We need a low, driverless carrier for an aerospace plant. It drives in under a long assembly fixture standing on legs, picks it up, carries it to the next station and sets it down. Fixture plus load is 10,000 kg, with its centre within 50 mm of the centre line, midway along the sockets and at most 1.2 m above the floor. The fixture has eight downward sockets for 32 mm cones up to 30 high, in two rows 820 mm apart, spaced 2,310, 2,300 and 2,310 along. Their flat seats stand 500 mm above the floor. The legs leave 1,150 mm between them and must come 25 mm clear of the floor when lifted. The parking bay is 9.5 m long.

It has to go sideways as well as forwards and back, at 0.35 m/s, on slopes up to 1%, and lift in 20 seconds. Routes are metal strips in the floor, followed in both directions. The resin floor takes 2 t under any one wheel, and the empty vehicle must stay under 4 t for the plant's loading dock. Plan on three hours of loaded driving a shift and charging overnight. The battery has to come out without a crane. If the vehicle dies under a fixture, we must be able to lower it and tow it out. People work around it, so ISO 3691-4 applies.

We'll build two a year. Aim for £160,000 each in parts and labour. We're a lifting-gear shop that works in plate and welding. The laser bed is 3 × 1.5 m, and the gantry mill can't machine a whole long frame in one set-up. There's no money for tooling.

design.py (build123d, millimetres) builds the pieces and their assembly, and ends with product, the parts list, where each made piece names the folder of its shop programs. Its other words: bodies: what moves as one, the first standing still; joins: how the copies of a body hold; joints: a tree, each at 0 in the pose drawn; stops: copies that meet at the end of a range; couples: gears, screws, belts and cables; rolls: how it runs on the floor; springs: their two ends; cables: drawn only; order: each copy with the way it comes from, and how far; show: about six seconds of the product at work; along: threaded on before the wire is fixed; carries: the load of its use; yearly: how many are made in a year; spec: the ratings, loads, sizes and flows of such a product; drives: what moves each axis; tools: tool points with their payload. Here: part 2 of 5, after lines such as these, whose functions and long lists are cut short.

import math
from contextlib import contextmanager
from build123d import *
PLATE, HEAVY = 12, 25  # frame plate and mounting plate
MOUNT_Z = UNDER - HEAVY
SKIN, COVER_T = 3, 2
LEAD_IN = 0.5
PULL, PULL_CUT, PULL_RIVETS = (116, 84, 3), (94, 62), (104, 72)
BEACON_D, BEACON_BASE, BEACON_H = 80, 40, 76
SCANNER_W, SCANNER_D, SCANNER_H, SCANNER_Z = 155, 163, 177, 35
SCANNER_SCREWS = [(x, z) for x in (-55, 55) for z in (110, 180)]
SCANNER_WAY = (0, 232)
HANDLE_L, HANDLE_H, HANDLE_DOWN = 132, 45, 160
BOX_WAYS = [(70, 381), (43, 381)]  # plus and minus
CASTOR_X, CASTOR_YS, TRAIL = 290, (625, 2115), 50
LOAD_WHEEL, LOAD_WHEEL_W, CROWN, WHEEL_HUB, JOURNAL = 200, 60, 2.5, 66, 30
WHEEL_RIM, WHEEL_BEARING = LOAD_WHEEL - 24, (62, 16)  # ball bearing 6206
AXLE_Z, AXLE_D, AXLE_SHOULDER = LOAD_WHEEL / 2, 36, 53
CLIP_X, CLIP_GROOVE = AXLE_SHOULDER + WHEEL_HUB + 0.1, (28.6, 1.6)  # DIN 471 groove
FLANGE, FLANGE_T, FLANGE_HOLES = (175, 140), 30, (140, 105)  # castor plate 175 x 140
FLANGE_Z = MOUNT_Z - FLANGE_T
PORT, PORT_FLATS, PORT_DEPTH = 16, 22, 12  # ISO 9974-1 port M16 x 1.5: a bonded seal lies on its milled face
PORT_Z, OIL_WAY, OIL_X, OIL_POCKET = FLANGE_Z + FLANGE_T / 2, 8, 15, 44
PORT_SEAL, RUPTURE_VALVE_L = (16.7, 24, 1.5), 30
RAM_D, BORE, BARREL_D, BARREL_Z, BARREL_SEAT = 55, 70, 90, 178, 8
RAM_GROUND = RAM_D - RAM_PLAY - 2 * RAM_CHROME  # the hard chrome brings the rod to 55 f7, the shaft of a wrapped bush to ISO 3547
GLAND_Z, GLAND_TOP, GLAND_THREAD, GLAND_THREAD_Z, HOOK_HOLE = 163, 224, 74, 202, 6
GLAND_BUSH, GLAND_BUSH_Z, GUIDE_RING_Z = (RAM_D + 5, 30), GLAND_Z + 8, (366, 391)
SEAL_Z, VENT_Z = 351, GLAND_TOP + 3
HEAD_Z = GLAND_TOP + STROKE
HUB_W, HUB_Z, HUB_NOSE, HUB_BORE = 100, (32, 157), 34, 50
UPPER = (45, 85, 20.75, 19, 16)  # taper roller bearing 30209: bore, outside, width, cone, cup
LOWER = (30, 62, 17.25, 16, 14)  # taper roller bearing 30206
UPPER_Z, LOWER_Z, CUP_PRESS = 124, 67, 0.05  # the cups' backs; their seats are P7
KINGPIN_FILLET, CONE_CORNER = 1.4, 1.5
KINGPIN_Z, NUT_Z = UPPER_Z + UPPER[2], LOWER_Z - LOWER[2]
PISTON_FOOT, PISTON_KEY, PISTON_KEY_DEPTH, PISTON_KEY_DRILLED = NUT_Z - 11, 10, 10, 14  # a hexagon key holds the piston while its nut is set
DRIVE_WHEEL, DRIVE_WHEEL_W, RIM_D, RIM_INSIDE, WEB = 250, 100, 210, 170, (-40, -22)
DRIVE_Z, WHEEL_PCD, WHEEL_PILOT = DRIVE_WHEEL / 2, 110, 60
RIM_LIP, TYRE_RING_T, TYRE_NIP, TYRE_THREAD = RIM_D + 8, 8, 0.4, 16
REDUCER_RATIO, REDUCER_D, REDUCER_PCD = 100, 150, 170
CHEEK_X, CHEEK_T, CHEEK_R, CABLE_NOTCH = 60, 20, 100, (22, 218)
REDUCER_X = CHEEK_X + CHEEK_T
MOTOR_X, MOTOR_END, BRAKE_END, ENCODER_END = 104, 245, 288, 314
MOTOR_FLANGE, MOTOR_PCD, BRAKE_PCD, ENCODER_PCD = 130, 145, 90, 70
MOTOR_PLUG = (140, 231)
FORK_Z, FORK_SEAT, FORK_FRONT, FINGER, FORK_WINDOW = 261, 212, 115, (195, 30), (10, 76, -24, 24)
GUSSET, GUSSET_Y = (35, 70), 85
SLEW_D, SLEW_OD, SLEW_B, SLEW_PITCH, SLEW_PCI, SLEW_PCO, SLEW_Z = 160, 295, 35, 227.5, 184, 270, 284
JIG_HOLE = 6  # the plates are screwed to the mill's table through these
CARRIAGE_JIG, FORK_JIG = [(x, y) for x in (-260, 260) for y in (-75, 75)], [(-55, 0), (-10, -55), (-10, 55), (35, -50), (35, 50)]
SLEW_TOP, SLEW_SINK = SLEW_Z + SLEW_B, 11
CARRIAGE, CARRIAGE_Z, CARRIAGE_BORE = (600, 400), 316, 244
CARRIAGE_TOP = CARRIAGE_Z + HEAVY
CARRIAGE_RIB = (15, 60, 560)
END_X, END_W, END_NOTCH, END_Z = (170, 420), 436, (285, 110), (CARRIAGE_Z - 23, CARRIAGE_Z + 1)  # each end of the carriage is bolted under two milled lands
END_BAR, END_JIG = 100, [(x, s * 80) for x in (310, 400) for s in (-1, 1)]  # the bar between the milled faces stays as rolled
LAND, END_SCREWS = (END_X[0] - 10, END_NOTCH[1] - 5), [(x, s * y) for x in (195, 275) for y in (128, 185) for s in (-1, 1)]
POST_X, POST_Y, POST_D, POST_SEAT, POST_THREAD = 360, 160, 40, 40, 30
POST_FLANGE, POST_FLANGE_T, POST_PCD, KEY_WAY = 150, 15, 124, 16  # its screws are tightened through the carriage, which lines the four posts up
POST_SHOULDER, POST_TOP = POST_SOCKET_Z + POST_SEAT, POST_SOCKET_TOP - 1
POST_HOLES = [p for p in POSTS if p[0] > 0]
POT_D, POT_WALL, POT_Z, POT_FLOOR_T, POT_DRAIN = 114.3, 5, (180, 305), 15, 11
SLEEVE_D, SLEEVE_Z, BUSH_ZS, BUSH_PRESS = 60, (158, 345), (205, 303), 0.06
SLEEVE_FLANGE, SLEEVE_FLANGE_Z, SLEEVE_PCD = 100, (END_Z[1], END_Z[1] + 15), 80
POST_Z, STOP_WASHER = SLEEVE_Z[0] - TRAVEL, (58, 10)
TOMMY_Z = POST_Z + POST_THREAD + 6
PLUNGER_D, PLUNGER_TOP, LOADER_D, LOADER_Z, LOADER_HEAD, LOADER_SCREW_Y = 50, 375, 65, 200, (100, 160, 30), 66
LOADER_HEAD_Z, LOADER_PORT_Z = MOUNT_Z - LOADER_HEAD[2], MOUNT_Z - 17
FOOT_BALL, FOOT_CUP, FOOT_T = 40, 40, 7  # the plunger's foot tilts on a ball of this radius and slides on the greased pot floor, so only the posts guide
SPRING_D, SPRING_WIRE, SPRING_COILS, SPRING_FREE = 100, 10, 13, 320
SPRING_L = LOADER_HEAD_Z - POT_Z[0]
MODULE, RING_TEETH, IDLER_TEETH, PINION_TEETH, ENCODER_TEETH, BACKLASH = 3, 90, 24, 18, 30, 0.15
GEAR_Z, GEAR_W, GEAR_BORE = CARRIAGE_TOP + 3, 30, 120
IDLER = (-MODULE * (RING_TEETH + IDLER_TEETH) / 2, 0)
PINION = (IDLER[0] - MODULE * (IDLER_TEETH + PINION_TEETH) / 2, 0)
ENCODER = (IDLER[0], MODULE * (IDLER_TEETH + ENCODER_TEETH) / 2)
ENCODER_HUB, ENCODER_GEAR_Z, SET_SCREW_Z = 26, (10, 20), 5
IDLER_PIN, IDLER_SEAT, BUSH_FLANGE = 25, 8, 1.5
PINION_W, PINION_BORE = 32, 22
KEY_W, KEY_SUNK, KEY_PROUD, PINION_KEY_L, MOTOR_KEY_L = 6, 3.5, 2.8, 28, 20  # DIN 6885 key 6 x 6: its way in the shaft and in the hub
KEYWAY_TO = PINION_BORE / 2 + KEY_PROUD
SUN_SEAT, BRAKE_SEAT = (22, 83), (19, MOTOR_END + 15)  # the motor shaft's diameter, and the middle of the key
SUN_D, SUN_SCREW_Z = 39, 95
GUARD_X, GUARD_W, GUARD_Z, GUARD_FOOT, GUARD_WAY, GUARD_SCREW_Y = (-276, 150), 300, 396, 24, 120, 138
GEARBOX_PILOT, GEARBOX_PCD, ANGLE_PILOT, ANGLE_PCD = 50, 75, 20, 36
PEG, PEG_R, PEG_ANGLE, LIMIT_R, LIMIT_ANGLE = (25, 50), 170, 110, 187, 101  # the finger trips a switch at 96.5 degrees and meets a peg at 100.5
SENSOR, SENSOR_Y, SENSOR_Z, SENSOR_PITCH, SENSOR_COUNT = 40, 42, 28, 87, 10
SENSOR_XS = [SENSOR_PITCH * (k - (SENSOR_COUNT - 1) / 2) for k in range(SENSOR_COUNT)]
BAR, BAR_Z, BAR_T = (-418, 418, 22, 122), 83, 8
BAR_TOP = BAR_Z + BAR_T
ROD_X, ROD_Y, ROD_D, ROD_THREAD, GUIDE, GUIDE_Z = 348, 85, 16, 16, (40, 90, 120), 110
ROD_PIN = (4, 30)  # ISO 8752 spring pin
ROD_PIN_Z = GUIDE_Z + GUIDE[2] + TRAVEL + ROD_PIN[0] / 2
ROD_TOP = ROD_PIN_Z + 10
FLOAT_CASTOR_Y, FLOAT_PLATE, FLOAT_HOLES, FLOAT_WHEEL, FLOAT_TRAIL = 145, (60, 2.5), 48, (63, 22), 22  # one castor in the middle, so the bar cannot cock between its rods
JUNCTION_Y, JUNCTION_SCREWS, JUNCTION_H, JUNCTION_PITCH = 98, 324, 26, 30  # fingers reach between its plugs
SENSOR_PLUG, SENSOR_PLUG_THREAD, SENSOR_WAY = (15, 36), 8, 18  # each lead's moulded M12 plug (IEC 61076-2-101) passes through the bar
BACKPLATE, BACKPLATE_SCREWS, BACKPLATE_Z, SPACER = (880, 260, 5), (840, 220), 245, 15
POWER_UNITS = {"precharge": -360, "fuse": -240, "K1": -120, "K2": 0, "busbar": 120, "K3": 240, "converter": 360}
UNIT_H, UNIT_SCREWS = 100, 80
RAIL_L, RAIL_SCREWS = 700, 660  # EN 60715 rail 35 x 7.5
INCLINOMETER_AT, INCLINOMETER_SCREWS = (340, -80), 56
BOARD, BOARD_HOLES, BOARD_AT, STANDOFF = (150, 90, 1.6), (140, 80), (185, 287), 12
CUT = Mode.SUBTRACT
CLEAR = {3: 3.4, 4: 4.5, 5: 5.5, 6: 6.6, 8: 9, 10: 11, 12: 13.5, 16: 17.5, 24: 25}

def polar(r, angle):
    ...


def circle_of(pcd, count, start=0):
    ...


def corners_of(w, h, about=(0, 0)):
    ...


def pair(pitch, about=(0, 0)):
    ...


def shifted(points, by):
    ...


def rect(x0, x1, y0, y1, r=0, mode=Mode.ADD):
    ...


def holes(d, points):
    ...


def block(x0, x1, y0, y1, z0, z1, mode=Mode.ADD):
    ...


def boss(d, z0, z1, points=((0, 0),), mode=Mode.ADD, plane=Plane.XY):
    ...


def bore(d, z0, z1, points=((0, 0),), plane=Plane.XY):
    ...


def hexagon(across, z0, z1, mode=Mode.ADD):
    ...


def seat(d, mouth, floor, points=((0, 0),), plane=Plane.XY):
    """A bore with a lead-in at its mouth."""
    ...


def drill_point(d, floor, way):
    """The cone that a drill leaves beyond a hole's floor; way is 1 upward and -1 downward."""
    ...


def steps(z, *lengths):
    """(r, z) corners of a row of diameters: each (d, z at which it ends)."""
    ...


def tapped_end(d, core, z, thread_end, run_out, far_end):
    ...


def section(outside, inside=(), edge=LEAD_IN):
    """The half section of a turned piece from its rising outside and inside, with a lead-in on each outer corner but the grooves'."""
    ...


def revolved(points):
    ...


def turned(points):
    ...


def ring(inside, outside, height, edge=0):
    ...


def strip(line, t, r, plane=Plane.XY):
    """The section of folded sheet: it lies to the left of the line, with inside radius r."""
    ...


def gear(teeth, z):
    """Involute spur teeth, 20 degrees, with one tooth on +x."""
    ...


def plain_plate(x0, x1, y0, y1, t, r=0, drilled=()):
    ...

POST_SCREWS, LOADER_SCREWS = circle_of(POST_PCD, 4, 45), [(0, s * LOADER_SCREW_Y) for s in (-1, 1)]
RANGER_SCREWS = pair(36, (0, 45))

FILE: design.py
def backplate(screws):
    w, h, t = BACKPLATE
    return plain_plate(-w / 2, w / 2, -h / 2, h / 2, t, 5, [(CLEAR[8], corners_of(*BACKPLATE_SCREWS)), (5, screws)])


def make_power_backplate():
    return backplate([p for u in POWER_UNITS.values() for p in pair(UNIT_SCREWS, (u, 0))])


def make_control_backplate():
    return backplate(pair(RAIL_SCREWS) + pair(INCLINOMETER_SCREWS, INCLINOMETER_AT))


def make_input_board():
    w, h, t = BOARD
    return plain_plate(-w / 2, w / 2, -h / 2, h / 2, t, 0, [(3.2, corners_of(*BOARD_HOLES))])


# ======== Lifting castor: drawn about the swivel axis, on the floor


def make_cylinder_flange():
    port = Plane.YZ.offset(FLANGE[0] / 2)
    with BuildPart() as flange:
        block(-FLANGE[0] / 2, FLANGE[0] / 2, -FLANGE[1] / 2, FLANGE[1] / 2, FLANGE_Z, MOUNT_Z)
        bore(CLEAR[12], FLANGE_Z, MOUNT_Z, corners_of(*FLANGE_HOLES))
        seat(BARREL_D + 0.2, FLANGE_Z, FLANGE_Z + BARREL_SEAT)
        bore(OIL_POCKET, FLANGE_Z, FLANGE_Z + BARREL_SEAT + 2)  # lets the oil over the landed piston
        bore(OIL_WAY, FLANGE_Z, PORT_Z + OIL_WAY / 2, [(OIL_X, 0)])
        bore(OIL_WAY, OIL_X - OIL_WAY / 2 - FLANGE[0] / 2, 0, [(0, PORT_Z)], port)
        bore(PORT - 1.5, -PORT_DEPTH - 6, 0, [(0, PORT_Z)], port)
        bore(PORT, -PORT_DEPTH - 2, 0, [(0, PORT_Z)], port)
    return flange.part


PISTON_TOP = FLANGE_Z + BARREL_SEAT
HONED_TO = PISTON_TOP - 6
GLAND_SECTION = section(steps(GLAND_Z, (BARREL_D, BARREL_Z), (GLAND_THREAD - 3, BARREL_Z + 4), (GLAND_THREAD, GLAND_THREAD_Z - 1), (BORE - 0.06, GLAND_TOP)),
                        steps(GLAND_Z, (RAM_D + 8, GLAND_Z + 5), (RAM_D + 1, GLAND_BUSH_Z), (GLAND_BUSH[0], GLAND_TOP)))


def barrel_section(stock=0):
    """stock: what is left on a diameter for honing; the stones run out in a relief under the flange."""
    relief = GLAND_THREAD_Z + 4
    return section(steps(BARREL_Z, (BARREL_D, PISTON_TOP)),
                   steps(BARREL_Z, (GLAND_THREAD, GLAND_THREAD_Z), (GLAND_THREAD + 0.5, relief)) + [(BORE / 2 + 1, relief)] + steps(relief + 3, (BORE - stock, HONED_TO), (BORE + 1, PISTON_TOP)))


KINGPIN_D = UPPER[0] - 0.01


def piston_section(stock=0):
    """Between its two bearing seats the kingpin is a cone, with no step."""
    return section(steps(PISTON_FOOT, (25, NUT_Z - 2), (22.5, NUT_Z + 1), (LOWER[0] - 0.01, LOWER_Z + 3))
                   + steps(UPPER_Z - 3, (KINGPIN_D, KINGPIN_Z), (RAM_GROUND + stock, HEAD_Z),
                           (BORE - 0.5, SEAL_Z), (BORE - 10, SEAL_Z + 8), (BORE - 0.5, GUIDE_RING_Z[0]), (BORE - 5, GUIDE_RING_Z[1]), (BORE - 0.5, PISTON_TOP)), edge=0.8)


def axle_section():
    groove, wide = CLIP_GROOVE
    half = [(JOURNAL - 0.04, -CLIP_X - wide), (groove, -CLIP_X), (JOURNAL - 0.04, -AXLE_SHOULDER)]
    other = [(JOURNAL - 0.04, CLIP_X), (groove, CLIP_X + wide), (JOURNAL - 0.04, CLIP_X + 5)]
    return section(steps(-CLIP_X - 5, *half, (AXLE_D + 0.05, AXLE_SHOULDER), *other), edge=0.5)


def make_cylinder_barrel():
    with BuildPart() as barrel:
        revolve(revolved(barrel_section()), Axis.Z)
        bore(5, 0, BARREL_D, [(0, VENT_Z)], Plane.YZ)  # the room under the piston breathes here
    return barrel.part


def make_cylinder_gland():
    with BuildPart() as gland:
        revolve(revolved(GLAND_SECTION), Axis.Z)
        with Locations((0, 0, (GLAND_Z + BARREL_Z) / 2)), PolarLocations(BARREL_D / 2, 2), Locations(Rot(0, 90, 0)):
            Cylinder(HOOK_HOLE / 2, 2 * HOOK_HOLE, mode=CUT)  # for a hook spanner
            with Locations((0, 0, -1.15 * HOOK_HOLE)):
                Cone(0, HOOK_HOLE / 2, 0.3 * HOOK_HOLE, mode=CUT)
    return gland.part


def make_lift_piston():
    with BuildPart() as piston:
        revolve(revolved(piston_section()), Axis.Z)
        shoulder = piston.edges().filter_by(GeomType.CIRCLE).filter_by_position(Axis.Z, KINGPIN_Z - 0.1, KINGPIN_Z + 0.1)
        fillet(shoulder.sort_by(SortBy.RADIUS)[0], KINGPIN_FILLET)
        bore(PISTON_KEY, PISTON_FOOT, PISTON_FOOT + PISTON_KEY_DRILLED)
        drill_point(PISTON_KEY, PISTON_FOOT + PISTON_KEY_DRILLED, 1)
        hexagon(PISTON_KEY, PISTON_FOOT, PISTON_FOOT + PISTON_KEY_DEPTH, CUT)
    return piston.part


def hub_outline():
    with BuildSketch(Plane.YZ) as side:
        rect(-HUB_W / 2, HUB_W / 2, *HUB_Z)
        with Locations((-TRAIL, AXLE_Z)):
            Circle(HUB_NOSE)
    return side.sketch


def make_castor_hub():
    with BuildPart() as hub:
        extrude(hub_outline(), HUB_W / 2, both=True)
        bore(HUB_BORE, *HUB_Z)
        seat(UPPER[1] - CUP_PRESS, HUB_Z[1], UPPER_Z)
        seat(LOWER[1] - CUP_PRESS, HUB_Z[0], LOWER_Z)
        seat(AXLE_D, HUB_W / 2, -HUB_W, [(-TRAIL, AXLE_Z)], Plane.YZ)
    return hub.part


def make_castor_axle():
    return turned(axle_section())


# ======== Drive module: drawn about the steering axis, on the floor

SLEW_INNER, SLEW_OUTER = circle_of(SLEW_PCI, 12, 15), circle_of(SLEW_PCO, 12, 15)
GEARBOX_SCREWS, ANGLE_SCREWS = circle_of(GEARBOX_PCD, 4, 45), circle_of(ANGLE_PCD, 3, 90)
REDUCER_SCREWS, WHEEL_SCREWS = circle_of(REDUCER_PCD, 8, 22.5), circle_of(WHEEL_PCD, 8)
MOTOR_SCREWS, BRAKE_SCREWS, ENCODER_SCREWS = circle_of(MOTOR_PCD, 4, 45), circle_of(BRAKE_PCD, 3, 30), pair(ENCODER_PCD)
LIMITS = [polar(LIMIT_R, s * LIMIT_ANGLE) for s in (-1, 1)]
TYRE_SCREWS = circle_of((RIM_D + RIM_INSIDE) / 2, 6)
SLEEVE_SCREWS = circle_of(SLEEVE_PCD, 4)
GUARD_LINE = [(GUARD_X[0] - GUARD_FOOT, CARRIAGE_TOP), (GUARD_X[0], CARRIAGE_TOP), (GUARD_X[0], GUARD_Z), (GUARD_X[1], GUARD_Z), (GUARD_X[1], CARRIAGE_TOP), (GUARD_X[1] + GUARD_FOOT, CARRIAGE_TOP)]
GUARD_SCREWS = [(x, s * GUARD_SCREW_Y) for x in (GUARD_LINE[0][0] + 9, GUARD_LINE[-1][0] - 9) for s in (-1, 1)]


def carriage_outline():
    with BuildSketch(Plane.XY.offset(CARRIAGE_Z)) as flat:
        Rectangle(*CARRIAGE)
        for s in (-1, 1):
            rect(s * (END_NOTCH[0] - 2), s * CARRIAGE[0], -LAND[1] - 3, LAND[1] + 3, 3, CUT)
        holes(CARRIAGE_BORE, [(0, 0)])
    return flat.sketch


def make_carriage_plate():
    through = (CARRIAGE_Z, CARRIAGE_TOP)
    with BuildPart() as plate:
        extrude(carriage_outline(), HEAVY)
        seat(SLEW_OD + 0.05, CARRIAGE_Z, SLEW_TOP)
        with BuildSketch(Plane.XY.offset(CARRIAGE_Z)):
            for i, j in corners_of(2, 2):
                rect(i * LAND[0], i * CARRIAGE[0], j * LAND[1], j * CARRIAGE[1], 10)
        extrude(amount=END_Z[1] - CARRIAGE_Z, mode=CUT)
        bore(12, *through, [(s * x, y) for s in (-1, 1) for x, y in END_SCREWS])
        bore(10, *through, SLEW_OUTER)
        bore(JIG_HOLE, *through, CARRIAGE_JIG)
        bore(12, *through, [IDLER])
        bore(12.5, *through, LIMITS)
        bore(6, CARRIAGE_TOP - 12, CARRIAGE_TOP, GUARD_SCREWS)
        bore(5, *through, GUARD_SCREWS)
        seat(IDLER_PIN, CARRIAGE_TOP, CARRIAGE_TOP - IDLER_SEAT, [IDLER])
        seat(GEARBOX_PILOT, *through, [PINION])
        bore(CLEAR[6], *through, shifted(GEARBOX_SCREWS, PINION))
        seat(ANGLE_PILOT, *through, [ENCODER])
        bore(CLEAR[4], *through, shifted(ANGLE_SCREWS, ENCODER))
    return plate.part


def carriage_end_outline():
    with BuildSketch(Plane.XY.offset(END_Z[0])) as flat:
        rect(*END_X, -END_W / 2, END_W / 2)
        rect(0, END_NOTCH[0], -END_NOTCH[1], END_NOTCH[1], 8, CUT)
        with Locations((POST_X + POT_D / 2, 0)):
            SlotCenterToCenter(POT_D, POT_D + 0.4, mode=CUT)
        holes(SLEEVE_D - 2, POST_HOLES)
    return flat.sketch


def make_carriage_end():
    with BuildPart() as end:
        extrude(carriage_end_outline(), HEAVY)
        for s in (-1, 1):
            block(*END_X, s * END_BAR, s * END_W, END_Z[1], END_Z[0] + HEAVY, CUT)
        bore(JIG_HOLE, END_Z[0], END_Z[0] + HEAVY, END_JIG)
        seat(SLEEVE_D, END_Z[1], END_Z[0], POST_HOLES)
        bore(KEY_WAY, *END_Z, [p for post in POST_HOLES for p in shifted(POST_SCREWS, post)])
        bore(10, *END_Z, [p for post in POST_HOLES for p in shifted(SLEEVE_SCREWS, post)])
        bore(CLEAR[12], *END_Z, END_SCREWS)
    return end.part


def make_gear_guard():
    """The carriage's ribs close its sides."""
    with BuildPart() as guard:
        extrude(strip(GUARD_LINE, COVER_T, COVER_T, Plane.XZ), GUARD_W / 2, both=True)
        bore(GUARD_WAY, GUARD_Z, GUARD_Z + COVER_T)
        bore(CLEAR[6], CARRIAGE_TOP, CARRIAGE_TOP + COVER_T, GUARD_SCREWS)
    return guard.part


def make_carriage_rib():
    return plain_plate(-CARRIAGE_RIB[2] / 2, CARRIAGE_RIB[2] / 2, 0, CARRIAGE_RIB[1], CARRIAGE_RIB[0])


def make_spring_pot():
    return ring(POT_D - 2 * POT_WALL, POT_D, POT_Z[1] - POT_Z[0])


def make_pot_floor():
    return ring(POT_DRAIN, POT_D, POT_FLOOR_T)


SLEEVE_SECTION = section(steps(SLEEVE_Z[0], (SLEEVE_D - 2, END_Z[0]), (SLEEVE_D - 0.06, END_Z[1]), (SLEEVE_FLANGE, SLEEVE_FLANGE_Z[1]), (SLEEVE_D, SLEEVE_Z[1])),
                         steps(SLEEVE_Z[0], (POST_D + 6, BUSH_ZS[0]), (POST_D + 4, SLEEVE_Z[1])))


def post_section(stock=0):
    return section(steps(POST_Z, (POST_D - 0.05 + stock, POST_SHOULDER), (21, POST_SHOULDER + 4), (24, POST_TOP)),
                   tapped_end(16, 14, POST_Z, POST_Z + POST_THREAD, 8, POST_TOP), 1)


def make_guide_sleeve():
    with BuildPart() as sleeve:
        revolve(revolved(SLEEVE_SECTION), Axis.Z)
        bore(CLEAR[10], *SLEEVE_FLANGE_Z, SLEEVE_SCREWS)
    return sleeve.part


def make_guide_post():
    with BuildPart() as post:
        revolve(revolved(post_section()), Axis.Z)
        bore(10, -POST_D, POST_D, [(0, TOMMY_Z)], Plane.YZ)  # for a tommy bar
    return post.part


def make_stop_washer():
    return ring(CLEAR[16], *STOP_WASHER)


def make_drive_spring():
    return ring(SPRING_D - 2 * SPRING_WIRE, SPRING_D, SPRING_L)


def make_stop_peg():
    with BuildPart() as peg:
        boss(PEG[0], 0, PEG[1])
    return peg.part


def fork_outline():
    with BuildSketch(Plane.XY.offset(FORK_Z)) as flat:
        Circle(FORK_SEAT / 2 + 4)
        rect(0, FORK_FRONT, -FORK_SEAT / 2 - 4, FORK_SEAT / 2 + 4)
        rect(0, FINGER[0], -FINGER[1] / 2, FINGER[1] / 2)
        chamfer(flat.vertices().filter_by(lambda v: abs(v.X - FORK_FRONT) < 0.1 and abs(v.Y) > FINGER[1]), 10)
        rect(*FORK_WINDOW, 20, CUT)
    return flat.sketch


def make_fork_top():
    with BuildPart() as top:
        extrude(fork_outline(), HEAVY)
        for d, z in ((SLEW_D - 0.05, SLEW_Z), (FORK_SEAT, SLEW_Z - 2)):  # spigot and seat for the inner ring
            with BuildSketch(Plane.XY.offset(z)):
                Circle(2 * FINGER[0])
                Circle(d / 2, mode=CUT)
            extrude(amount=HEAVY, mode=CUT)
        chamfer(top.faces().sort_by(Axis.Z)[-1].outer_wire().edges().filter_by(lambda e: e.geom_type == GeomType.CIRCLE and e.radius > SLEW_D / 4), LEAD_IN)
        bore(10, FORK_Z, SLEW_Z, SLEW_INNER)
        bore(JIG_HOLE, FORK_Z, FORK_Z + HEAVY, FORK_JIG)
    return top.part


def cheek_outline():
    with BuildSketch() as flat:
        Circle(CHEEK_R)
        rect(-CHEEK_R, CHEEK_R, 0, FORK_Z - DRIVE_Z)
        rect(-CABLE_NOTCH[0], CABLE_NOTCH[0], CABLE_NOTCH[1] - DRIVE_Z, FORK_Z, 10, CUT)
    return flat.sketch


def make_fork_cheek():
    with BuildPart() as cheek:
        extrude(cheek_outline(), CHEEK_T)
        seat(REDUCER_D + 0.05, CHEEK_T, 0)
        bore(10, 0, CHEEK_T, REDUCER_SCREWS)
    return cheek.part


def make_fork_gusset():
    with BuildPart() as gusset:
        with BuildSketch():
            Polygon((0, 0), (0, -GUSSET[1]), (8, -GUSSET[1]), (GUSSET[0], -8), (GUSSET[0], 0), align=None)
        extrude(amount=PLATE)
    return gusset.part


RIM_ENDS = (TYRE_NIP - DRIVE_WHEEL_W / 2, DRIVE_WHEEL_W / 2 + 4)
RIM_SECTION = section(steps(RIM_ENDS[0], (RIM_D + 0.08, DRIVE_WHEEL_W / 2), (RIM_LIP, RIM_ENDS[1])),
                      steps(RIM_ENDS[0], (RIM_INSIDE, WEB[0]), (WHEEL_PILOT, WEB[1]), (RIM_INSIDE, RIM_ENDS[1])), 1)


def make_wheel_rim():
    with BuildPart() as rim:
        revolve(revolved(RIM_SECTION), Axis.Z)
        bore(CLEAR[10], *WEB, WHEEL_SCREWS)
        bore(8, RIM_ENDS[0], RIM_ENDS[0] + TYRE_THREAD, TYRE_SCREWS)
        bore(6.8, RIM_ENDS[0], RIM_ENDS[0] + TYRE_THREAD + 4, TYRE_SCREWS)
    return rim.part


def make_tyre_ring():
    """It nips the tyre's steel band against the rim's lip."""
    with BuildPart() as clamp:
        with BuildSketch():
            Circle(RIM_LIP / 2)
            holes(RIM_INSIDE - 10, [(0, 0)])
            holes(CLEAR[8], TYRE_SCREWS)
        extrude(amount=TYRE_RING_T)
    return clamp.part


def tip_of(teeth):
    return MODULE * (teeth + 2)


RING_SPIGOT, RING_SPIGOT_Z = SLEW_D - 0.05, SLEW_TOP - 4
ENCODER_GEAR_SECTION = section(steps(0, (ENCODER_HUB, ENCODER_GEAR_Z[0]), (tip_of(ENCODER_TEETH), ENCODER_GEAR_Z[1])), steps(0, (10, ENCODER_GEAR_Z[1])))
IDLER_TOP = GEAR_W + 2 * BUSH_FLANGE + 0.2
IDLER_PIN_SECTION = section(steps(-IDLER_SEAT, (IDLER_PIN - 0.04, IDLER_TOP), (36, IDLER_TOP + 6)), steps(-IDLER_SEAT, (13, IDLER_TOP + 6)))


def ring_gear_section(stock=0):
    return section(steps(RING_SPIGOT_Z, (RING_SPIGOT + stock, SLEW_TOP), (FORK_SEAT, GEAR_Z), (tip_of(RING_TEETH), GEAR_Z + GEAR_W)), steps(RING_SPIGOT_Z, (GEAR_BORE, GEAR_Z + GEAR_W)))


def idler_section(stock=0):
    return section(steps(0, (tip_of(IDLER_TEETH), GEAR_W)), steps(0, (IDLER_PIN + 3 - stock, GEAR_W)))


def pinion_section(stock=0):
    return section(steps(0, (tip_of(PINION_TEETH), PINION_W)), steps(0, (PINION_BORE - stock, PINION_W)))


def toothed(blank, teeth, z0, z1):
    revolve(revolved(blank), Axis.Z)
    extrude(Face(Wire.make_circle(tip_of(teeth), Plane.XY.offset(z0)), [gear(teeth, z0).outer_wire()]), z1 - z0, dir=(0, 0, 1), mode=CUT)


def make_ring_gear():
    with BuildPart() as wheel:
        toothed(ring_gear_section(), RING_TEETH, GEAR_Z, GEAR_Z + GEAR_W)
        bore(CLEAR[10], SLEW_TOP, GEAR_Z + GEAR_W, SLEW_INNER)
    return wheel.part


def make_idler_gear():
    with BuildPart() as wheel:
        toothed(idler_section(), IDLER_TEETH, 0, GEAR_W)
    return wheel.part


def make_steering_pinion():
    with BuildPart() as wheel:
        toothed(pinion_section(), PINION_TEETH, 0, PINION_W)
        block(0, KEYWAY_TO, -KEY_W / 2, KEY_W / 2, 0, PINION_W, CUT)
    return wheel.part


def make_encoder_gear():
    with BuildPart() as wheel:
        toothed(ENCODER_GEAR_SECTION, ENCODER_TEETH, *ENCODER_GEAR_Z)
        bore(4, 0, ENCODER_HUB, [(0, SET_SCREW_Z)], Plane.YZ)
    return wheel.part


def make_idler_pin():
    return turned(IDLER_PIN_SECTION)


# ======== Sensor float

SENSOR_SCREWS = [(x, SENSOR_Y - 8) for x in SENSOR_XS]
SENSOR_LEADS = [(x, SENSOR_Y + 12) for x in SENSOR_XS]


FLOAT_CASTOR_SCREWS = corners_of(FLOAT_HOLES, FLOAT_HOLES, (0, FLOAT_CASTOR_Y))


def make_sensor_bar():
    tongue = FLOAT_PLATE[0] / 2 + 10
    with BuildPart() as bar:
        with BuildSketch():
            rect(*BAR, 5)
            rect(-tongue, tongue, BAR[2], FLOAT_CASTOR_Y + tongue, 5)
            holes(CLEAR[8], SENSOR_SCREWS + pair(2 * ROD_X, (0, ROD_Y)))
            holes(SENSOR_WAY, SENSOR_LEADS)
            holes(6, FLOAT_CASTOR_SCREWS)
            holes(5, pair(JUNCTION_SCREWS, (0, JUNCTION_Y)))
        extrude(amount=BAR_T)
    return bar.part


def float_rod_section(stock=0):
    return section(steps(BAR_TOP, (ROD_D - 0.05 + stock, ROD_TOP)), tapped_end(8, 6.8, BAR_TOP, BAR_TOP + ROD_THREAD, 5, ROD_TOP))


def make_float_rod():
    with BuildPart() as rod:
        revolve(revolved(float_rod_section()), Axis.Z)
        bore(ROD_PIN[0], -ROD_D, ROD_D, [(0, ROD_PIN_Z)], Plane.YZ)
    return rod.part


# ======== Bought parts

CAP_HEADS = {3: 5.5, 4: 7, 5: 8.5, 6: 10, 8: 13, 10: 16, 12: 18, 16: 24}

HEX_KEYS = {3: 2.5, 4: 3, 5: 4, 6: 5, 8: 6, 10: 8, 12: 10, 16: 14}
BUTTON_HEADS = {5: (9.5, 2.75, 3), 6: (10.5, 3.3, 4)}


def shank(d, length):
    return [(0, -length), (d / 2 - 0.1 * d, -length), (d / 2, 0.1 * d - length)]


def make_cap_screw(d, length):
    r = CAP_HEADS[d] / 2
    with BuildPart() as screw:
        revolve(revolved([*shank(d, length), (d / 2, 0), (r, 0), (r, 0.9 * d), (r - 0.1 * d, d), (0, d)]), Axis.Z)
        hexagon(HEX_KEYS[d], 0.45 * d, d, CUT)
    return screw.part


def make_button_screw(d, length):
    head, high, key = BUTTON_HEADS[d]
    with BuildPart() as screw:
        revolve(revolved([*shank(d, length), (d / 2, 0), (head / 2, 0), (head / 2, 0.15 * high), (0.42 * head, 0.55 * high), (0.25 * head, high), (0, high)]), Axis.Z)
        hexagon(key, 0.4 * high, high, CUT)
    return screw.part


def make_countersunk_screw(d, length):
    with BuildPart() as screw:
        revolve(revolved([*shank(d, length), (d / 2, -0.62 * d), (1.12 * d, 0), (0, 0)]), Axis.Z)
        hexagon(4, -0.44 * d, 0, CUT)
    return screw.part


def make_hexagon_bolt(d, length):
    with BuildPart() as bolt:
        revolve(revolved([*shank(d, length), (d / 2, 0), (0, 0)]), Axis.Z)
        hexagon(1.5 * d, 0, 0.625 * d)
    return bolt.part


def make_set_screw(d, length):
    with BuildPart() as screw:
        revolve(revolved([*shank(d, length), (d / 2, 0), (0, 0)]), Axis.Z)
        hexagon(d / 2, -0.6 * d, 0, CUT)
    return screw.part


def make_thin_nut(d):
    with BuildPart() as nut:
        hexagon(1.5 * d, 0, d / 2)
        bore(d, 0, d / 2)
    return nut.part


def make_rivet():
    grip = PULL[2] + COVER_T
    return turned([(0, -grip - 1.8), (1.8, -grip - 1.2), (2.6, -grip), (1.5, -grip), (1.5, 0), (2.6, 0), (1.8, 1.2), (0, 1.8)])


SPRING_PIN_D, SPRING_PIN_L = ROD_PIN
SPRING_PIN_WALL = 0.8  # wall thickness
SPRING_PIN_CHAMFER = 0.75  # length of the tapered ends
SPRING_PIN_SLOT = 0.48  # slot width, fitted


def make_spring_pin_pin():
    with BuildPart() as pin:
        with Locations((0, 0, -SPRING_PIN_L / 2)):
            Cylinder(SPRING_PIN_D / 2, SPRING_PIN_L)
            chamfer(pin.edges().filter_by(GeomType.CIRCLE), SPRING_PIN_CHAMFER, 0.5 * SPRING_PIN_WALL)
            Cylinder(SPRING_PIN_D / 2 - SPRING_PIN_WALL, SPRING_PIN_L, mode=Mode.SUBTRACT)
        with Locations((0, -SPRING_PIN_D / 2, -SPRING_PIN_L / 2)):
            Box(SPRING_PIN_SLOT, SPRING_PIN_D, SPRING_PIN_L, mode=Mode.SUBTRACT)
    return pin.part


def make_board_standoff():
    with BuildPart() as post:
        hexagon(5.5, 0, STANDOFF)
        boss(3, -6, 0)
        bore(3, STANDOFF - 7, STANDOFF)
    return post.part


def key_at(shaft, z):
    return Pos(shaft / 2 - KEY_SUNK, 0, z)


def make_parallel_key(length):
    with BuildPart() as key:
        with BuildSketch(Plane.YZ):
            SlotOverall(length, KEY_W, rotation=90)
        extrude(amount=KEY_W)
    return key.part


def keyseat(shaft, z, length):
    with BuildSketch(Plane.YZ.offset(shaft / 2 - KEY_SUNK)) as way:
        with Locations((0, z)):
            SlotOverall(length, KEY_W, rotation=90)
    extrude(way.sketch, KEY_W, mode=CUT)


def keyed_hub(points, shaft, z0, z1):
    revolve(revolved(points), Axis.Z)
    block(0, shaft / 2 + KEY_PROUD, -KEY_W / 2, KEY_W / 2, z0, z1, CUT)


EXTERNAL_CIRCLIP_T = 1.5  # ring thickness
EXTERNAL_CIRCLIP_LUG = 5  # height of the lugs, across the ring
EXTERNAL_CIRCLIP_B = 3.5  # ring's width opposite the gap
EXTERNAL_CIRCLIP_HOLE = 2  # plier holes
EXTERNAL_CIRCLIP_WIDE = 4  # width of a lug, along the ring
EXTERNAL_CIRCLIP_GROOVE = CLIP_GROOVE[0]  # groove diameter
EXTERNAL_CIRCLIP_GAP = 4.2  # gap between the lugs, fitted


def make_external_circlip_ring():
    inner = EXTERNAL_CIRCLIP_GROOVE / 2  # it sits on the groove's floor
    across = EXTERNAL_CIRCLIP_GAP / 2 + EXTERNAL_CIRCLIP_WIDE / 2  # from the middle to a plier hole
    with BuildPart() as ring:
        with BuildSketch() as flat:
            with Locations((0, 0.2 * EXTERNAL_CIRCLIP_B)):
                Circle(inner + 0.8 * EXTERNAL_CIRCLIP_B)  # off centre: the ring thins towards its lugs
            with Locations((-across, -0.6 * inner), (across, -0.6 * inner)):
                Rectangle(EXTERNAL_CIRCLIP_WIDE, inner + EXTERNAL_CIRCLIP_LUG, align=(Align.CENTER, Align.MAX))
            Circle(inner + EXTERNAL_CIRCLIP_LUG, mode=Mode.INTERSECT)
            Circle(inner, mode=Mode.SUBTRACT)
            Rectangle(EXTERNAL_CIRCLIP_GAP, inner + 2 * EXTERNAL_CIRCLIP_LUG, align=(Align.CENTER, Align.MAX), mode=Mode.SUBTRACT)
            fillet(flat.vertices(), 0.15 * EXTERNAL_CIRCLIP_B)
            down = math.sqrt((inner + EXTERNAL_CIRCLIP_LUG - EXTERNAL_CIRCLIP_HOLE) ** 2 - across**2)
            with Locations((-across, -down), (across, -down)):
                Circle(EXTERNAL_CIRCLIP_HOLE / 2, mode=Mode.SUBTRACT)  # for the pliers
        extrude(amount=EXTERNAL_CIRCLIP_T)
    return ring.part


def make_flanged_bush():
    return turned(section(steps(0, (35, BUSH_FLANGE), (IDLER_PIN + 3, 11.5)), steps(0, (IDLER_PIN, 11.5)), 0.3))


def make_cup(size):
    d, outside, _, _, cup = size
    race = 0.2 * d + 0.3 * outside
    return turned([(race, 0), (outside / 2 - 1, 0), (outside / 2, 1), (outside / 2, cup), (race + 0.24 * cup, cup)])


def make_cone(size):
    d, outside, width, cone, cup = size
    race = 0.2 * d + 0.3 * outside - 0.04  # the rollers are drawn as one band
    return turned([(d / 2, width - cone), (race - 3, width - cone), (race + 0.72, 3), (race + 0.24 * cup, cup), (race - 2, width - 2), (race - 2, width), (d / 2 + CONE_CORNER, width), (d / 2, width - CONE_CORNER)])


def make_kingpin_nut():
    with BuildPart() as nut:
        revolve(revolved(section(steps(0, (38, 7)), steps(0, (25, 7)), 0.8)), Axis.Z)
        with PolarLocations(19, 4):
            Box(4, 5, 20, mode=CUT)
    return nut.part


def make_hub_cap():
    return turned(section(steps(0, (LOWER[1] + 0.8, 6)), [(0, 0), (0, 1.5), (LOWER[1] / 2 - 1.5, 1.5), (LOWER[1] / 2 - 1.5, 6)], 0.3))


def make_hub_seal():
    r = RAM_D / 2
    return turned([(r + 2, 8), (r - 0.1, 4), (r + 1.5, 3), (r + 4, 6), (UPPER[1] / 2 - 2, 6), (UPPER[1] / 2 - 2, 0), (UPPER[1] / 2, 0), (UPPER[1] / 2, 8)])


def make_piston_seal():
    r = BORE / 2 - 5
    return turned([(r + 2.5, 4), (r + 1.5, 7), (r + 0.6, 7), (r - 0.3, 5.7), (r + 0.3, 0), (r + 4.7, 0), (r + 5.3, 5.7), (r + 4.4, 7), (r + 3.5, 7)])


def make_wiper():
    r = RAM_D / 2
    return turned([(r + 0.6, 5), (r + 0.6, 1), (r - 0.2, -2), (r + 2, 0), (r + 4, 0), (r + 4, 5)])


def make_breather():
    with BuildPart() as breather:
        boss(5, -5, 0)
        hexagon(8, 0, 4)
        boss(6, 4, 7)
        bore(2, -5, 7)
    return breather.part


def make_guide_ring():
    with BuildPart() as band:
        revolve(revolved(section(steps(GUIDE_RING_Z[0], (BORE - 0.06, GUIDE_RING_Z[1])), steps(GUIDE_RING_Z[0], (BORE - 5, GUIDE_RING_Z[1])), 0)), Axis.Z)
        block(0, BORE, -2, 2, *GUIDE_RING_Z, CUT)  # split, to spring over the piston
    return band.part


ELBOW_OUT, ELBOW_DOWN = 20, 30
PORT_OUT = PORT_SEAL[2] + RUPTURE_VALVE_L + ELBOW_OUT  # from a port's face to its hose


def make_rupture_valve():
    with BuildPart() as valve:
        boss(PORT, -PORT_DEPTH, 0)
        boss(PORT_SEAL[1], 0, 3)
        hexagon(PORT_FLATS, 3, RUPTURE_VALVE_L)
        bore(OIL_WAY, -PORT_DEPTH, RUPTURE_VALVE_L)  # the poppet stands open
        bore(PORT, RUPTURE_VALVE_L - PORT_DEPTH - 2, RUPTURE_VALVE_L)
    return valve.part


def make_port_elbow():
    with BuildPart() as elbow:
        boss(PORT, -PORT_DEPTH, 0)
        hexagon(PORT_FLATS, 0, 8)
        block(-9, 9, -9, 9, 8, ELBOW_OUT + 9)
        boss(PORT, 0, ELBOW_DOWN, [(0, ELBOW_OUT)], plane=Plane.XZ)
        bore(OIL_WAY - 0.5, -PORT_DEPTH, ELBOW_OUT)
        bore(OIL_WAY, -OIL_WAY / 2, ELBOW_DOWN, [(0, ELBOW_OUT)], Plane.XZ)
    return elbow.part


def make_loading_ram_body():
    w, length, _ = LOADER_HEAD
    port = Plane.YZ.offset(w / 2)
    with BuildPart() as body:
        block(-w / 2, w / 2, -length / 2, length / 2, LOADER_HEAD_Z, MOUNT_Z)
        chamfer(body.edges().filter_by(Axis.Z), 8)
        boss(LOADER_D, LOADER_Z, LOADER_HEAD_Z)
        seat(PLUNGER_D + 0.1, LOADER_Z, PLUNGER_TOP + 5)  # its seal and wiper are left out
        bore(CLEAR[12], LOADER_HEAD_Z, MOUNT_Z, LOADER_SCREWS)
        bore(OIL_WAY, PLUNGER_TOP, LOADER_PORT_Z + OIL_WAY / 2)
        bore(OIL_WAY, -w / 2, 0, [(0, LOADER_PORT_Z)], port)
        bore(PORT, -PORT_DEPTH - 2, 0, [(0, LOADER_PORT_Z)], port)
    return body.part


FOOT_POLE = (0, POT_Z[0] + FOOT_T)
FOOT_RIM = (FOOT_CUP / 2, FOOT_POLE[1] + FOOT_BALL - math.sqrt(FOOT_BALL**2 - (FOOT_CUP / 2) ** 2))


def ball_ended(*points):
    """A half section that closes over the foot's ball, from its rim to the axis."""
    with BuildSketch(Plane.XZ) as half:
        with BuildLine():
            Polyline(FOOT_POLE, *points, FOOT_RIM)
            RadiusArc(FOOT_RIM, FOOT_POLE, FOOT_BALL)
        make_face()
    return half.sketch


def make_loading_ram_plunger():
    r = PLUNGER_D / 2
    with BuildPart() as plunger:
        revolve(ball_ended((0, PLUNGER_TOP), (r - 1, PLUNGER_TOP), (r, PLUNGER_TOP - 1), (r, FOOT_RIM[1] + 4)), Axis.Z)
    return plunger.part


def make_loading_ram_foot():
    r, floor = PLUNGER_D / 2, POT_Z[0]
    with BuildPart() as foot:
        revolve(ball_ended((0, floor), (r - 1, floor), (r, floor + 1), (r, FOOT_RIM[1])), Axis.Z)
    return foot.part


def make_load_wheel_centre():
    middle, (outside, wide) = WHEEL_HUB / 2, WHEEL_BEARING
    with BuildPart() as centre:
        boss(WHEEL_RIM, middle - LOAD_WHEEL_W / 2, middle + LOAD_WHEEL_W / 2)
        bore(WHEEL_RIM - 14, 0, middle - 4)
        bore(WHEEL_RIM - 14, middle + 4, WHEEL_HUB)
        with Locations((0, 0, middle)):
            with PolarLocations(59, 6):
                Box(50, 6, 42)
        boss(outside + 12, 0.5, WHEEL_HUB - 0.5)
        bore(outside - 4, 0, WHEEL_HUB)
        bore(outside, 0, wide + 1)
        bore(outside, WHEEL_HUB - wide - 1, WHEEL_HUB)
    return centre.part


def make_load_wheel_tread():
    r, near, far = LOAD_WHEEL / 2, (WHEEL_HUB - LOAD_WHEEL_W) / 2, (WHEEL_HUB + LOAD_WHEEL_W) / 2
    with BuildPart() as tread:
        with BuildSketch(Plane.XZ):
            with BuildLine():
                Polyline((r - CROWN, near), (WHEEL_RIM / 2, near), (WHEEL_RIM / 2, far), (r - CROWN, far))
                ThreePointArc((r - CROWN, far), (r, WHEEL_HUB / 2), (r - CROWN, near))  # crowned, so that it swivels lightly
            make_face()
        revolve(axis=Axis.Z)
    return tread.part


def make_load_wheel_bearings():
    outside, wide = WHEEL_BEARING
    return turned(section(steps(0, (AXLE_D, 1), (outside, wide + 1), (AXLE_D, WHEEL_HUB - wide - 1), (outside, WHEEL_HUB - 1), (AXLE_D, WHEEL_HUB)), steps(0, (JOURNAL, WHEEL_HUB)), 0))


def make_drive_tyre():
    with BuildPart() as tyre:
        boss(DRIVE_WHEEL, -DRIVE_WHEEL_W / 2, DRIVE_WHEEL_W / 2)
        fillet(tyre.edges().filter_by(GeomType.CIRCLE), 6)
        seat(RIM_D, DRIVE_WHEEL_W / 2, -DRIVE_WHEEL_W)
    return tyre.part


def slew_track(gap):
    p, middle = SLEW_PITCH / 2, SLEW_B / 2
    return [(p + gap, 0), (p + gap, middle - 10), (p + gap + 10, middle), (p + gap, middle + 10), (p + gap, SLEW_B)]


def make_slewing_outer_ring():
    with BuildPart() as outer:
        revolve(revolved(section(steps(0, (SLEW_OD, SLEW_B)), slew_track(0.2), 1)), Axis.Z)
        bore(CLEAR[10], 0, SLEW_B, SLEW_OUTER)
        bore(17.5, 0, SLEW_SINK, SLEW_OUTER)
    return outer.part


def make_slewing_inner_ring():
    with BuildPart() as inner:
        revolve(revolved(section(slew_track(0), steps(0, (SLEW_D, SLEW_B)), 0)), Axis.Z)
        bore(CLEAR[10], 0, SLEW_B, SLEW_INNER)
    return inner.part


# The traction parts are drawn along z from the wheel's middle, with y up.


def make_reducer_housing():
    with BuildPart() as case:
        revolve(revolved(section(steps(-6, (REDUCER_D, REDUCER_X), (190, REDUCER_X + 12)), steps(-6, (100, 60), (40, REDUCER_X + 12)), 1)), Axis.Z)
        block(-MOTOR_FLANGE / 2, MOTOR_FLANGE / 2, -MOTOR_FLANGE / 2, MOTOR_FLANGE / 2, REDUCER_X + 12, MOTOR_X)
        bore(40, 60, MOTOR_X)
        bore(110, MOTOR_X - 4, MOTOR_X)
        bore(CLEAR[10], REDUCER_X, MOTOR_X, REDUCER_SCREWS)
        bore(8, MOTOR_X - 18, MOTOR_X, MOTOR_SCREWS)
        bore(5, -MOTOR_FLANGE, 0, [(0, SUN_SCREW_Z)], Plane.YZ)  # the key reaches the sun's set screw here
    return case.part


def make_reducer_output():
    with BuildPart() as hub:
        revolve(revolved(section(steps(WEB[1] - 10, (WHEEL_PILOT - 0.04, WEB[1]), (140, -7), (99.9, 59)), [(0, WEB[1] - 10), (0, 30), (11, 30), (11, 59)])), Axis.Z)
        bore(10, WEB[1], -7, WHEEL_SCREWS)
    return hub.part


def make_reducer_sun():
    with BuildPart() as sun:
        keyed_hub(section(steps(31, (21, 61), (SUN_D, 99)), [(0, 31), (0, 66), *steps(66, (SUN_SEAT[0], 99))]), SUN_SEAT[0], 66, 99)
        bore(4, -SUN_D, 0, [(0, SUN_SCREW_Z)], Plane.YZ)
    return sun.part


def make_traction_stator():
    x, z = MOTOR_PLUG
    with BuildPart() as motor:
        block(-MOTOR_FLANGE / 2, MOTOR_FLANGE / 2, -MOTOR_FLANGE / 2, MOTOR_FLANGE / 2, MOTOR_X, MOTOR_X + 12)
        chamfer(motor.edges().filter_by(Axis.Z), 6)
        boss(109.95, MOTOR_X - 3.5, MOTOR_X)
        boss(120, MOTOR_X, MOTOR_END)
        block(-32, 32, 50, z - DRIVE_Z + 16, x + 10, x + 85)  # terminal box
        boss(20, x, x + 10, pair(22, (0, z - DRIVE_Z)))
        bore(25, MOTOR_X - 4, MOTOR_END)
        bore(62, MOTOR_X + 16, MOTOR_END - 10)
        bore(CLEAR[8], MOTOR_X, MOTOR_X + 12, MOTOR_SCREWS)
        bore(5, MOTOR_END - 14, MOTOR_END, BRAKE_SCREWS)
    return motor.part


def make_traction_rotor():
    with BuildPart() as rotor:
        revolve(revolved(section(steps(68, (SUN_SEAT[0] - 0.02, 99), (24.9, MOTOR_X + 17), (61, MOTOR_END - 11), (24.9, MOTOR_END + 3), (BRAKE_SEAT[0], MOTOR_END + 28), (10, ENCODER_END - 4)))), Axis.Z)
        keyseat(*SUN_SEAT, MOTOR_KEY_L)
        keyseat(*BRAKE_SEAT, MOTOR_KEY_L)
    return rotor.part


def make_brake_body():
    with BuildPart() as brake:
        boss(103, MOTOR_END, BRAKE_END)
        block(-5, 5, 45, 100, MOTOR_END + 16, MOTOR_END + 22)  # hand release: it latches open for towing, and a hand reaches it behind the side cover
        boss(20, -120, -95, [(0, MOTOR_END + 19)], plane=Plane.XZ)
        bore(32, MOTOR_END, BRAKE_END)
        bore(78, MOTOR_END + 2.8, MOTOR_END + 11.2)
        bore(CLEAR[5], MOTOR_END, BRAKE_END, BRAKE_SCREWS)
        bore(3, BRAKE_END - 10, BRAKE_END, ENCODER_SCREWS)
    return brake.part


def make_brake_disc():
    low, high = MOTOR_END + 3, MOTOR_END + 25
    with BuildPart() as disc:
        keyed_hub(section(steps(low, (76, MOTOR_END + 11), (30, high)), steps(low, (BRAKE_SEAT[0], high))), BRAKE_SEAT[0], low, high)
    return disc.part


def make_motor_encoder_case():
    with BuildPart() as case:
        boss(79, BRAKE_END, BRAKE_END + 2)
        boss(58, BRAKE_END, ENCODER_END)
        bore(11, BRAKE_END, ENCODER_END - 2)
        bore(41, BRAKE_END + 5, ENCODER_END - 5)
        bore(CLEAR[3], BRAKE_END, BRAKE_END + 2, ENCODER_SCREWS)
    return case.part


def make_motor_encoder_disc():
    return turned(section(steps(BRAKE_END + 6, (16, BRAKE_END + 16), (40, BRAKE_END + 18)), steps(BRAKE_END + 6, (10, BRAKE_END + 18)), 0))


# The steering motor and the angle encoder are drawn from the carriage's underside.
PINION_Z = HEAVY + 2
STEER_PLUG_ZS = (-225, -195)


def make_steering_motor_case():
    with BuildPart() as case:
        block(-30, 30, -30, 30, -255, -125)
        chamfer(case.edges().filter_by(Axis.Z), 6)
        boss(80, -125, -95)
        boss(90, -95, 0)
        boss(GEARBOX_PILOT - 0.04, 0, 6)
        boss(20, -42, 0, [(0, z) for z in STEER_PLUG_ZS], plane=Plane.XZ)
        bore(28.1, -30, 6)
        bore(6, -16, 0, GEARBOX_SCREWS)
    return case.part


def make_steering_motor_output():
    top = PINION_Z + PINION_W - 1
    with BuildPart() as shaft:
        revolve(revolved(section(steps(-29, (28, PINION_Z), (PINION_BORE - 0.02, top)))), Axis.Z)
        bore(6, top - 18, top)
        keyseat(PINION_BORE, PINION_Z + PINION_W / 2, PINION_KEY_L)
    return shaft.part


def make_angle_encoder_case():
    with BuildPart() as case:
        revolve(revolved(section(steps(-62, (14, -50), (46, 0), (ANGLE_PILOT - 0.04, 8)), [(0, -62), (0, -20), (5.05, -20), (5.05, 8)])), Axis.Z)
        bore(4, -9, 0, ANGLE_SCREWS)
    return case.part


def make_angle_encoder_shaft():
    return turned(section(steps(-19, (9.98, HEAVY + 23))))


LIMIT_Z = (SLEW_Z, 360)


def make_limit_switch():
    return turned(section(steps(LIMIT_Z[0], (10.5, LIMIT_Z[0] + 6), (12, LIMIT_Z[1] - 6), (9, LIMIT_Z[1]))))


def make_distance_sensor():
    with BuildPart() as sensor:
        block(-25, 25, 10, 56, 0, 20)
        fillet(sensor.edges().filter_by(Axis.Z), 3)
        bore(CLEAR[4], 0, 20, RANGER_SCREWS)
    return sensor.part


# ---- Outside fittings; z points out of the face that carries them, y up


def make_recessed_pull():
    w, h = PULL_CUT[0] - 0.6, PULL_CUT[1] - 0.6
    with BuildPart() as pull:
        with BuildSketch():
            RectangleRounded(*PULL[:2], 4)
            holes(3.2, corners_of(*PULL_RIVETS))
        extrude(amount=PULL[2])
        with BuildSketch():
            RectangleRounded(w, h, 3)
        extrude(amount=-22)
        with BuildSketch(Plane.XY.offset(PULL[2])):
            RectangleRounded(w - 6, h - 6, 4)
        extrude(amount=-22, taper=4, mode=CUT)
        block(2 - w / 2, w / 2 - 2, h / 2 - 20, h / 2 - 2, -1, PULL[2] - 1)  # finger grip
    return pull.part


def make_beacon_base():
    r = BEACON_D / 2
    return turned([(4, -26), (8, -26), (8, 0), (r, 0), (r, 8), (r - 2, 10), (r - 3, BEACON_BASE - 3), (r - 5, BEACON_BASE), (0, BEACON_BASE), (0, -10), (4, -10)])


def make_beacon_lens():
    r, collar = BEACON_D / 2 - 6, BEACON_BASE + 10
    with BuildPart() as lens:
        revolve(revolved([(0, BEACON_BASE), (r, BEACON_BASE), (r, collar), (r - 2, collar + 1), (r - 2, collar + 3), (r - 1, collar + 4), (r - 2, BEACON_H), (0, BEACON_H)]), Axis.Z)
        fillet(lens.edges().group_by(Axis.Z)[-1], 9)
        bore(5, collar + 6, BEACON_H, circle_of(2 * r, 12))  # flutes
    return lens.part


def make_tow_ring_bolt():
    with BuildPart() as bolt:
        revolve(revolved(section(steps(-42, (24, 0), (48, 30)), edge=1.5)), Axis.Z)
        boss(40, 30, 32)
        hexagon(30, 32, 41)
        hexagon(14, 33, 41, CUT)
    return bolt.part


def make_tow_ring_bail():
    half, drop, bar = 36, 40, 8
    with BuildPart() as bail:
        with BuildLine(Plane.XY.offset(17)):
            FilletPolyline((-22, 0), (-half, 0), (-half, -drop), radius=bar + 1)
            ThreePointArc((-half, -drop), (0, -drop - half), (half, -drop))
            FilletPolyline((half, -drop), (half, 0), (22, 0), radius=bar + 1)
        with BuildSketch(Plane.YZ.offset(-22)):
            with Locations((0, 17)):
                Circle(bar)
        sweep()
        bore(48, 0, 40)
    return bail.part


def make_lamp_body():
    return turned(section(steps(-42, (20, -28), (22, 0), (40, 5))))


def make_lamp_lens():
    with BuildPart() as lens:
        boss(37, 5, 22)
        fillet(lens.edges().group_by(Axis.Z)[-1], 9)
    return lens.part


def make_panel_nut():
    with BuildPart() as nut:
        boss(29, -SKIN - 6, -SKIN)
        bore(3, -SKIN - 6, -SKIN, circle_of(30, 8))
        bore(22, -SKIN - 6, -SKIN)
    return nut.part


NECK = [(22, -15), (21, -13), (22, 0)]  # the contact block clips into the groove


def make_contact_block():
    with BuildPart() as contacts:
        block(-15, 15, -15, 15, -22, -13.2)
        block(-10, 10, -19, 19, -47, -22)
        bore(22.2, -16, -15)
        bore(21.2, -15, -13)
        bore(6, -47, -44, corners_of(10, 28))
    return contacts.part


def make_stop_body():
    return turned(section(steps(-16, *NECK, (60, 1.5), (29.5, 11)), [(0, -16), (0, 0), (9.2, 0), (9.2, 11)], 0.3))


def make_stop_head():
    with BuildPart() as head:
        revolve(revolved([(0, 6), (9, 6), (9, 20), (14, 22), (20, 28), (20, 37), (0, 37)]), Axis.Z)
        fillet(head.edges().group_by(Axis.Z)[-1], 5)
    return head.part


def make_key_switch_body():
    return turned(section(steps(-16, *NECK, (30, 9)), [(0, -16), (0, 2), (9.6, 2), (9.6, 9)], 0.6))


def make_key():
    with BuildPart() as key:
        boss(19, 2.1, 10)
        block(-1, 1, -4, 4, 10, 24)
        with BuildSketch(Plane.YZ):
            rect(-12, 12, 22, 42, 7)
            rect(-66, -8, 31, 41, 4)  # spare key on its ring
            holes(5, [(0, 36)])
        extrude(amount=1.5, both=True)
    return key.part


def make_service_socket():
    with BuildPart() as socket:
        boss(16, -20, 0)
        hexagon(24, 0, 4)
        boss(18, 4, 12)
        bore(12, 6, 12)
    return socket.part


def make_aerial():
    with BuildPart() as aerial:
        boss(16, -20, 0)
        boss(30, 0, 5)
        boss(26, 5, 20)
        fillet(aerial.edges().group_by(Axis.Z)[-1], 6)
    return aerial.part


def make_lid_handle():
    with BuildPart() as handle:
        with BuildLine(Plane.XZ):
            FilletPolyline((-HANDLE_L / 2, 0), (-HANDLE_L / 2, HANDLE_H - 8), (HANDLE_L / 2, HANDLE_H - 8), (HANDLE_L / 2, 0), radius=20)
        with BuildSketch():
            with Locations((-HANDLE_L / 2, 0)):
                RectangleRounded(16, 24, 6)
        sweep()
        bore(6, 0, 13, pair(HANDLE_L))
    return handle.part


# The scanner hangs upside down: its back is y = 0 and it looks toward -y.
SCANNER_AXIS, SCANNER_BACK, OPTIC_Z = SCANNER_W / 2 - SCANNER_D, -72, (SCANNER_Z + 8, SCANNER_Z + 108)
SCANNER_TOP = SCANNER_Z + SCANNER_H
FACET = Plane((0, -118, SCANNER_TOP), (1, 0, 0), (0, *polar(1, 128)))


def make_scanner_housing():
    half = SCANNER_W / 2
    with BuildPart() as case:
        with BuildSketch(Plane.XY.offset(SCANNER_Z)):
            rect(-half, half, SCANNER_AXIS, 0)
            with Locations((0, SCANNER_AXIS)):
                Circle(half)
        extrude(amount=SCANNER_H)
        fillet(case.edges().group_by(Axis.Z)[-1] + case.edges().group_by(Axis.Z)[0], 3)
        split(bisect_by=FACET, keep=Keep.BOTTOM)
        with BuildSketch(Plane.YZ):
            rect(-2 * SCANNER_D, SCANNER_BACK, *OPTIC_Z, 16)
        extrude(amount=SCANNER_W, both=True, mode=CUT)
        block(-30, 30, -36, -4, SCANNER_TOP, SCANNER_WAY[1] + 10)  # system plug
        for s in (-1, 1):
            block(s * (half - 3), s * half, -56, -40, OPTIC_Z[1] + 14, OPTIC_Z[1] + 38, CUT)  # pockets of the side fixings
        bore(4, -0.5, 1, [(12 * (k - 1.5), -12) for k in range(4)], FACET)  # status lamps
        bore(6, 0, 16, SCANNER_SCREWS, Plane.XZ)
    return case.part


def make_scanner_optics():
    z0, z1 = OPTIC_Z
    with BuildPart() as optics:
        with BuildSketch(Plane((0, SCANNER_AXIS, 0), (1, 0, 0), (0, -1, 0))):
            Polygon((0, z0), (72, z0), (72, z0 + 14), (68, z0 + 20), (54, z0 + 26), (64, z1 - 20), (74, z1 - 16), (74, z1), (0, z1), align=None)
        revolve(axis=Axis((0, SCANNER_AXIS, 0), (0, 0, 1)))
        block(2 - SCANNER_W / 2, SCANNER_W / 2 - 2, SCANNER_AXIS - 4, SCANNER_BACK, z0, z1)
        with BuildSketch(Plane.YZ):
            rect(-2 * SCANNER_D, SCANNER_BACK, *OPTIC_Z, 16)
        extrude(amount=SCANNER_W, both=True, mode=Mode.INTERSECT)
    return optics.part


def make_scanner_display():
    with BuildPart() as display:
        with BuildSketch(FACET):
            Polygon((-32, -20), (-20, -46), (20, -46), (32, -20), align=None)
        extrude(amount=1)
    return display.part


def make_floor_sensor():
    with BuildPart() as sensor:
        block(-SENSOR / 2, SENSOR / 2, -SENSOR / 2, SENSOR / 2, SENSOR_Z, BAR_Z)
        chamfer(sensor.edges().filter_by(Axis.Z) + sensor.edges().group_by(Axis.Z)[0], 2)
        with BuildSketch(Plane.XY.offset(SENSOR_Z + 10)):  # the seam of the sensing cap
            Rectangle(SENSOR + 2, SENSOR + 2)
            Rectangle(SENSOR - 3, SENSOR - 3, mode=CUT)
        extrude(amount=1.5, mode=CUT)
        bore(8, BAR_Z - 15, BAR_Z, [(0, -8)])
    return sensor.part


def make_kerb_sensor():
    with BuildPart() as sensor:
        block(-16, 16, -32, 8, 0, 20)
        chamfer(sensor.edges().filter_by(Axis.Z), 2)
        boss(14, -8, 0, [(0, -22)])
        bore(CLEAR[5], 0, 20)
    return sensor.part


NOSE_GRIP = 22


def make_corner_sensor():
    with BuildPart() as sensor:
        block(-18, 18, -18, 18, -26, 0)
        chamfer(sensor.edges().filter_by(Axis.Z), 3)
        boss(14, -22, 0, [(0, -14)], plane=Plane.XZ)
        bore(CLEAR[5], -26, 0, [(0, 8)])
        bore(10, -26, -NOSE_GRIP, [(0, 8)])
    return sensor.part


LASER_EYE, LASER_LENS = (0, -14), 22


def make_line_laser_lens():
    with BuildPart() as lens:
        boss(LASER_LENS, -24, -17, [LASER_EYE], plane=Plane.XZ)
        fillet(lens.edges().group_by(Axis.Y)[-1], 3)
    return lens.part


def make_line_laser():
    with BuildPart() as laser:
        block(-52, 52, -20, 20, -28, 0)
        fillet(laser.edges().filter_by(Axis.Y), 3)
        bore(LASER_LENS, -20, -17, [LASER_EYE], Plane.XZ)
        boss(7, -22, -20, pair(76, LASER_EYE), plane=Plane.XZ)  # the face's screw heads
        bore(CLEAR[5], -28, 0, pair(80))
        bore(10, -28, -NOSE_GRIP, pair(80))
    return laser.part


FLOAT_RACE_Z, FLOAT_AXLE = BAR_Z - 9, (-FLOAT_TRAIL, FLOAT_WHEEL[0] / 2)


def make_float_castor_plate():
    w, t = FLOAT_PLATE
    with BuildPart() as plate:
        block(-w / 2, w / 2, -w / 2, w / 2, BAR_Z - t, BAR_Z)
        fillet(plate.edges().filter_by(Axis.Z), 5)
        boss(44, FLOAT_RACE_Z, BAR_Z - t)
        bore(36, FLOAT_RACE_Z + 2, BAR_Z)
        bore(12.1, FLOAT_RACE_Z, BAR_Z)
        bore(CLEAR[6], BAR_Z - t, BAR_Z, corners_of(FLOAT_HOLES, FLOAT_HOLES))
    return plate.part


def make_float_castor_fork():
    inside, top, (y, z) = FLOAT_WHEEL[1] / 2 + 0.5, FLOAT_RACE_Z - 0.1, FLOAT_AXLE
    with BuildPart() as fork:
        with BuildSketch(Plane.YZ):
            Polygon((16, top), (-16, top), (y - 9, z + 4), (y - 9, z - 8), (y + 6, z - 8), (16, top - 14), align=None)
        extrude(amount=inside + 2, both=True)
        block(-inside, inside, -FLOAT_WHEEL[0], FLOAT_WHEEL[0], 0, top - 3, CUT)
        boss(44, top - 3, top)
        boss(12, top, FLOAT_RACE_Z + 2.1)
        boss(18, FLOAT_RACE_Z + 2.1, FLOAT_RACE_Z + 5)
        boss(8, -inside - 4, inside + 4, [FLOAT_AXLE], plane=Plane.YZ)
    return fork.part


def make_float_castor_wheel():
    d, w = FLOAT_WHEEL
    with BuildPart() as wheel:
        boss(d, -w / 2, w / 2, [FLOAT_AXLE], plane=Plane.YZ)
        fillet(wheel.edges().filter_by(GeomType.CIRCLE), 5)
        bore(8.1, -w, w, [FLOAT_AXLE], Plane.YZ)
    return wheel.part


# ---- Battery and electrics

CELL_POLE = 60  # from the cell's middle
POLE_Z = BOX_WAYS[0][1]
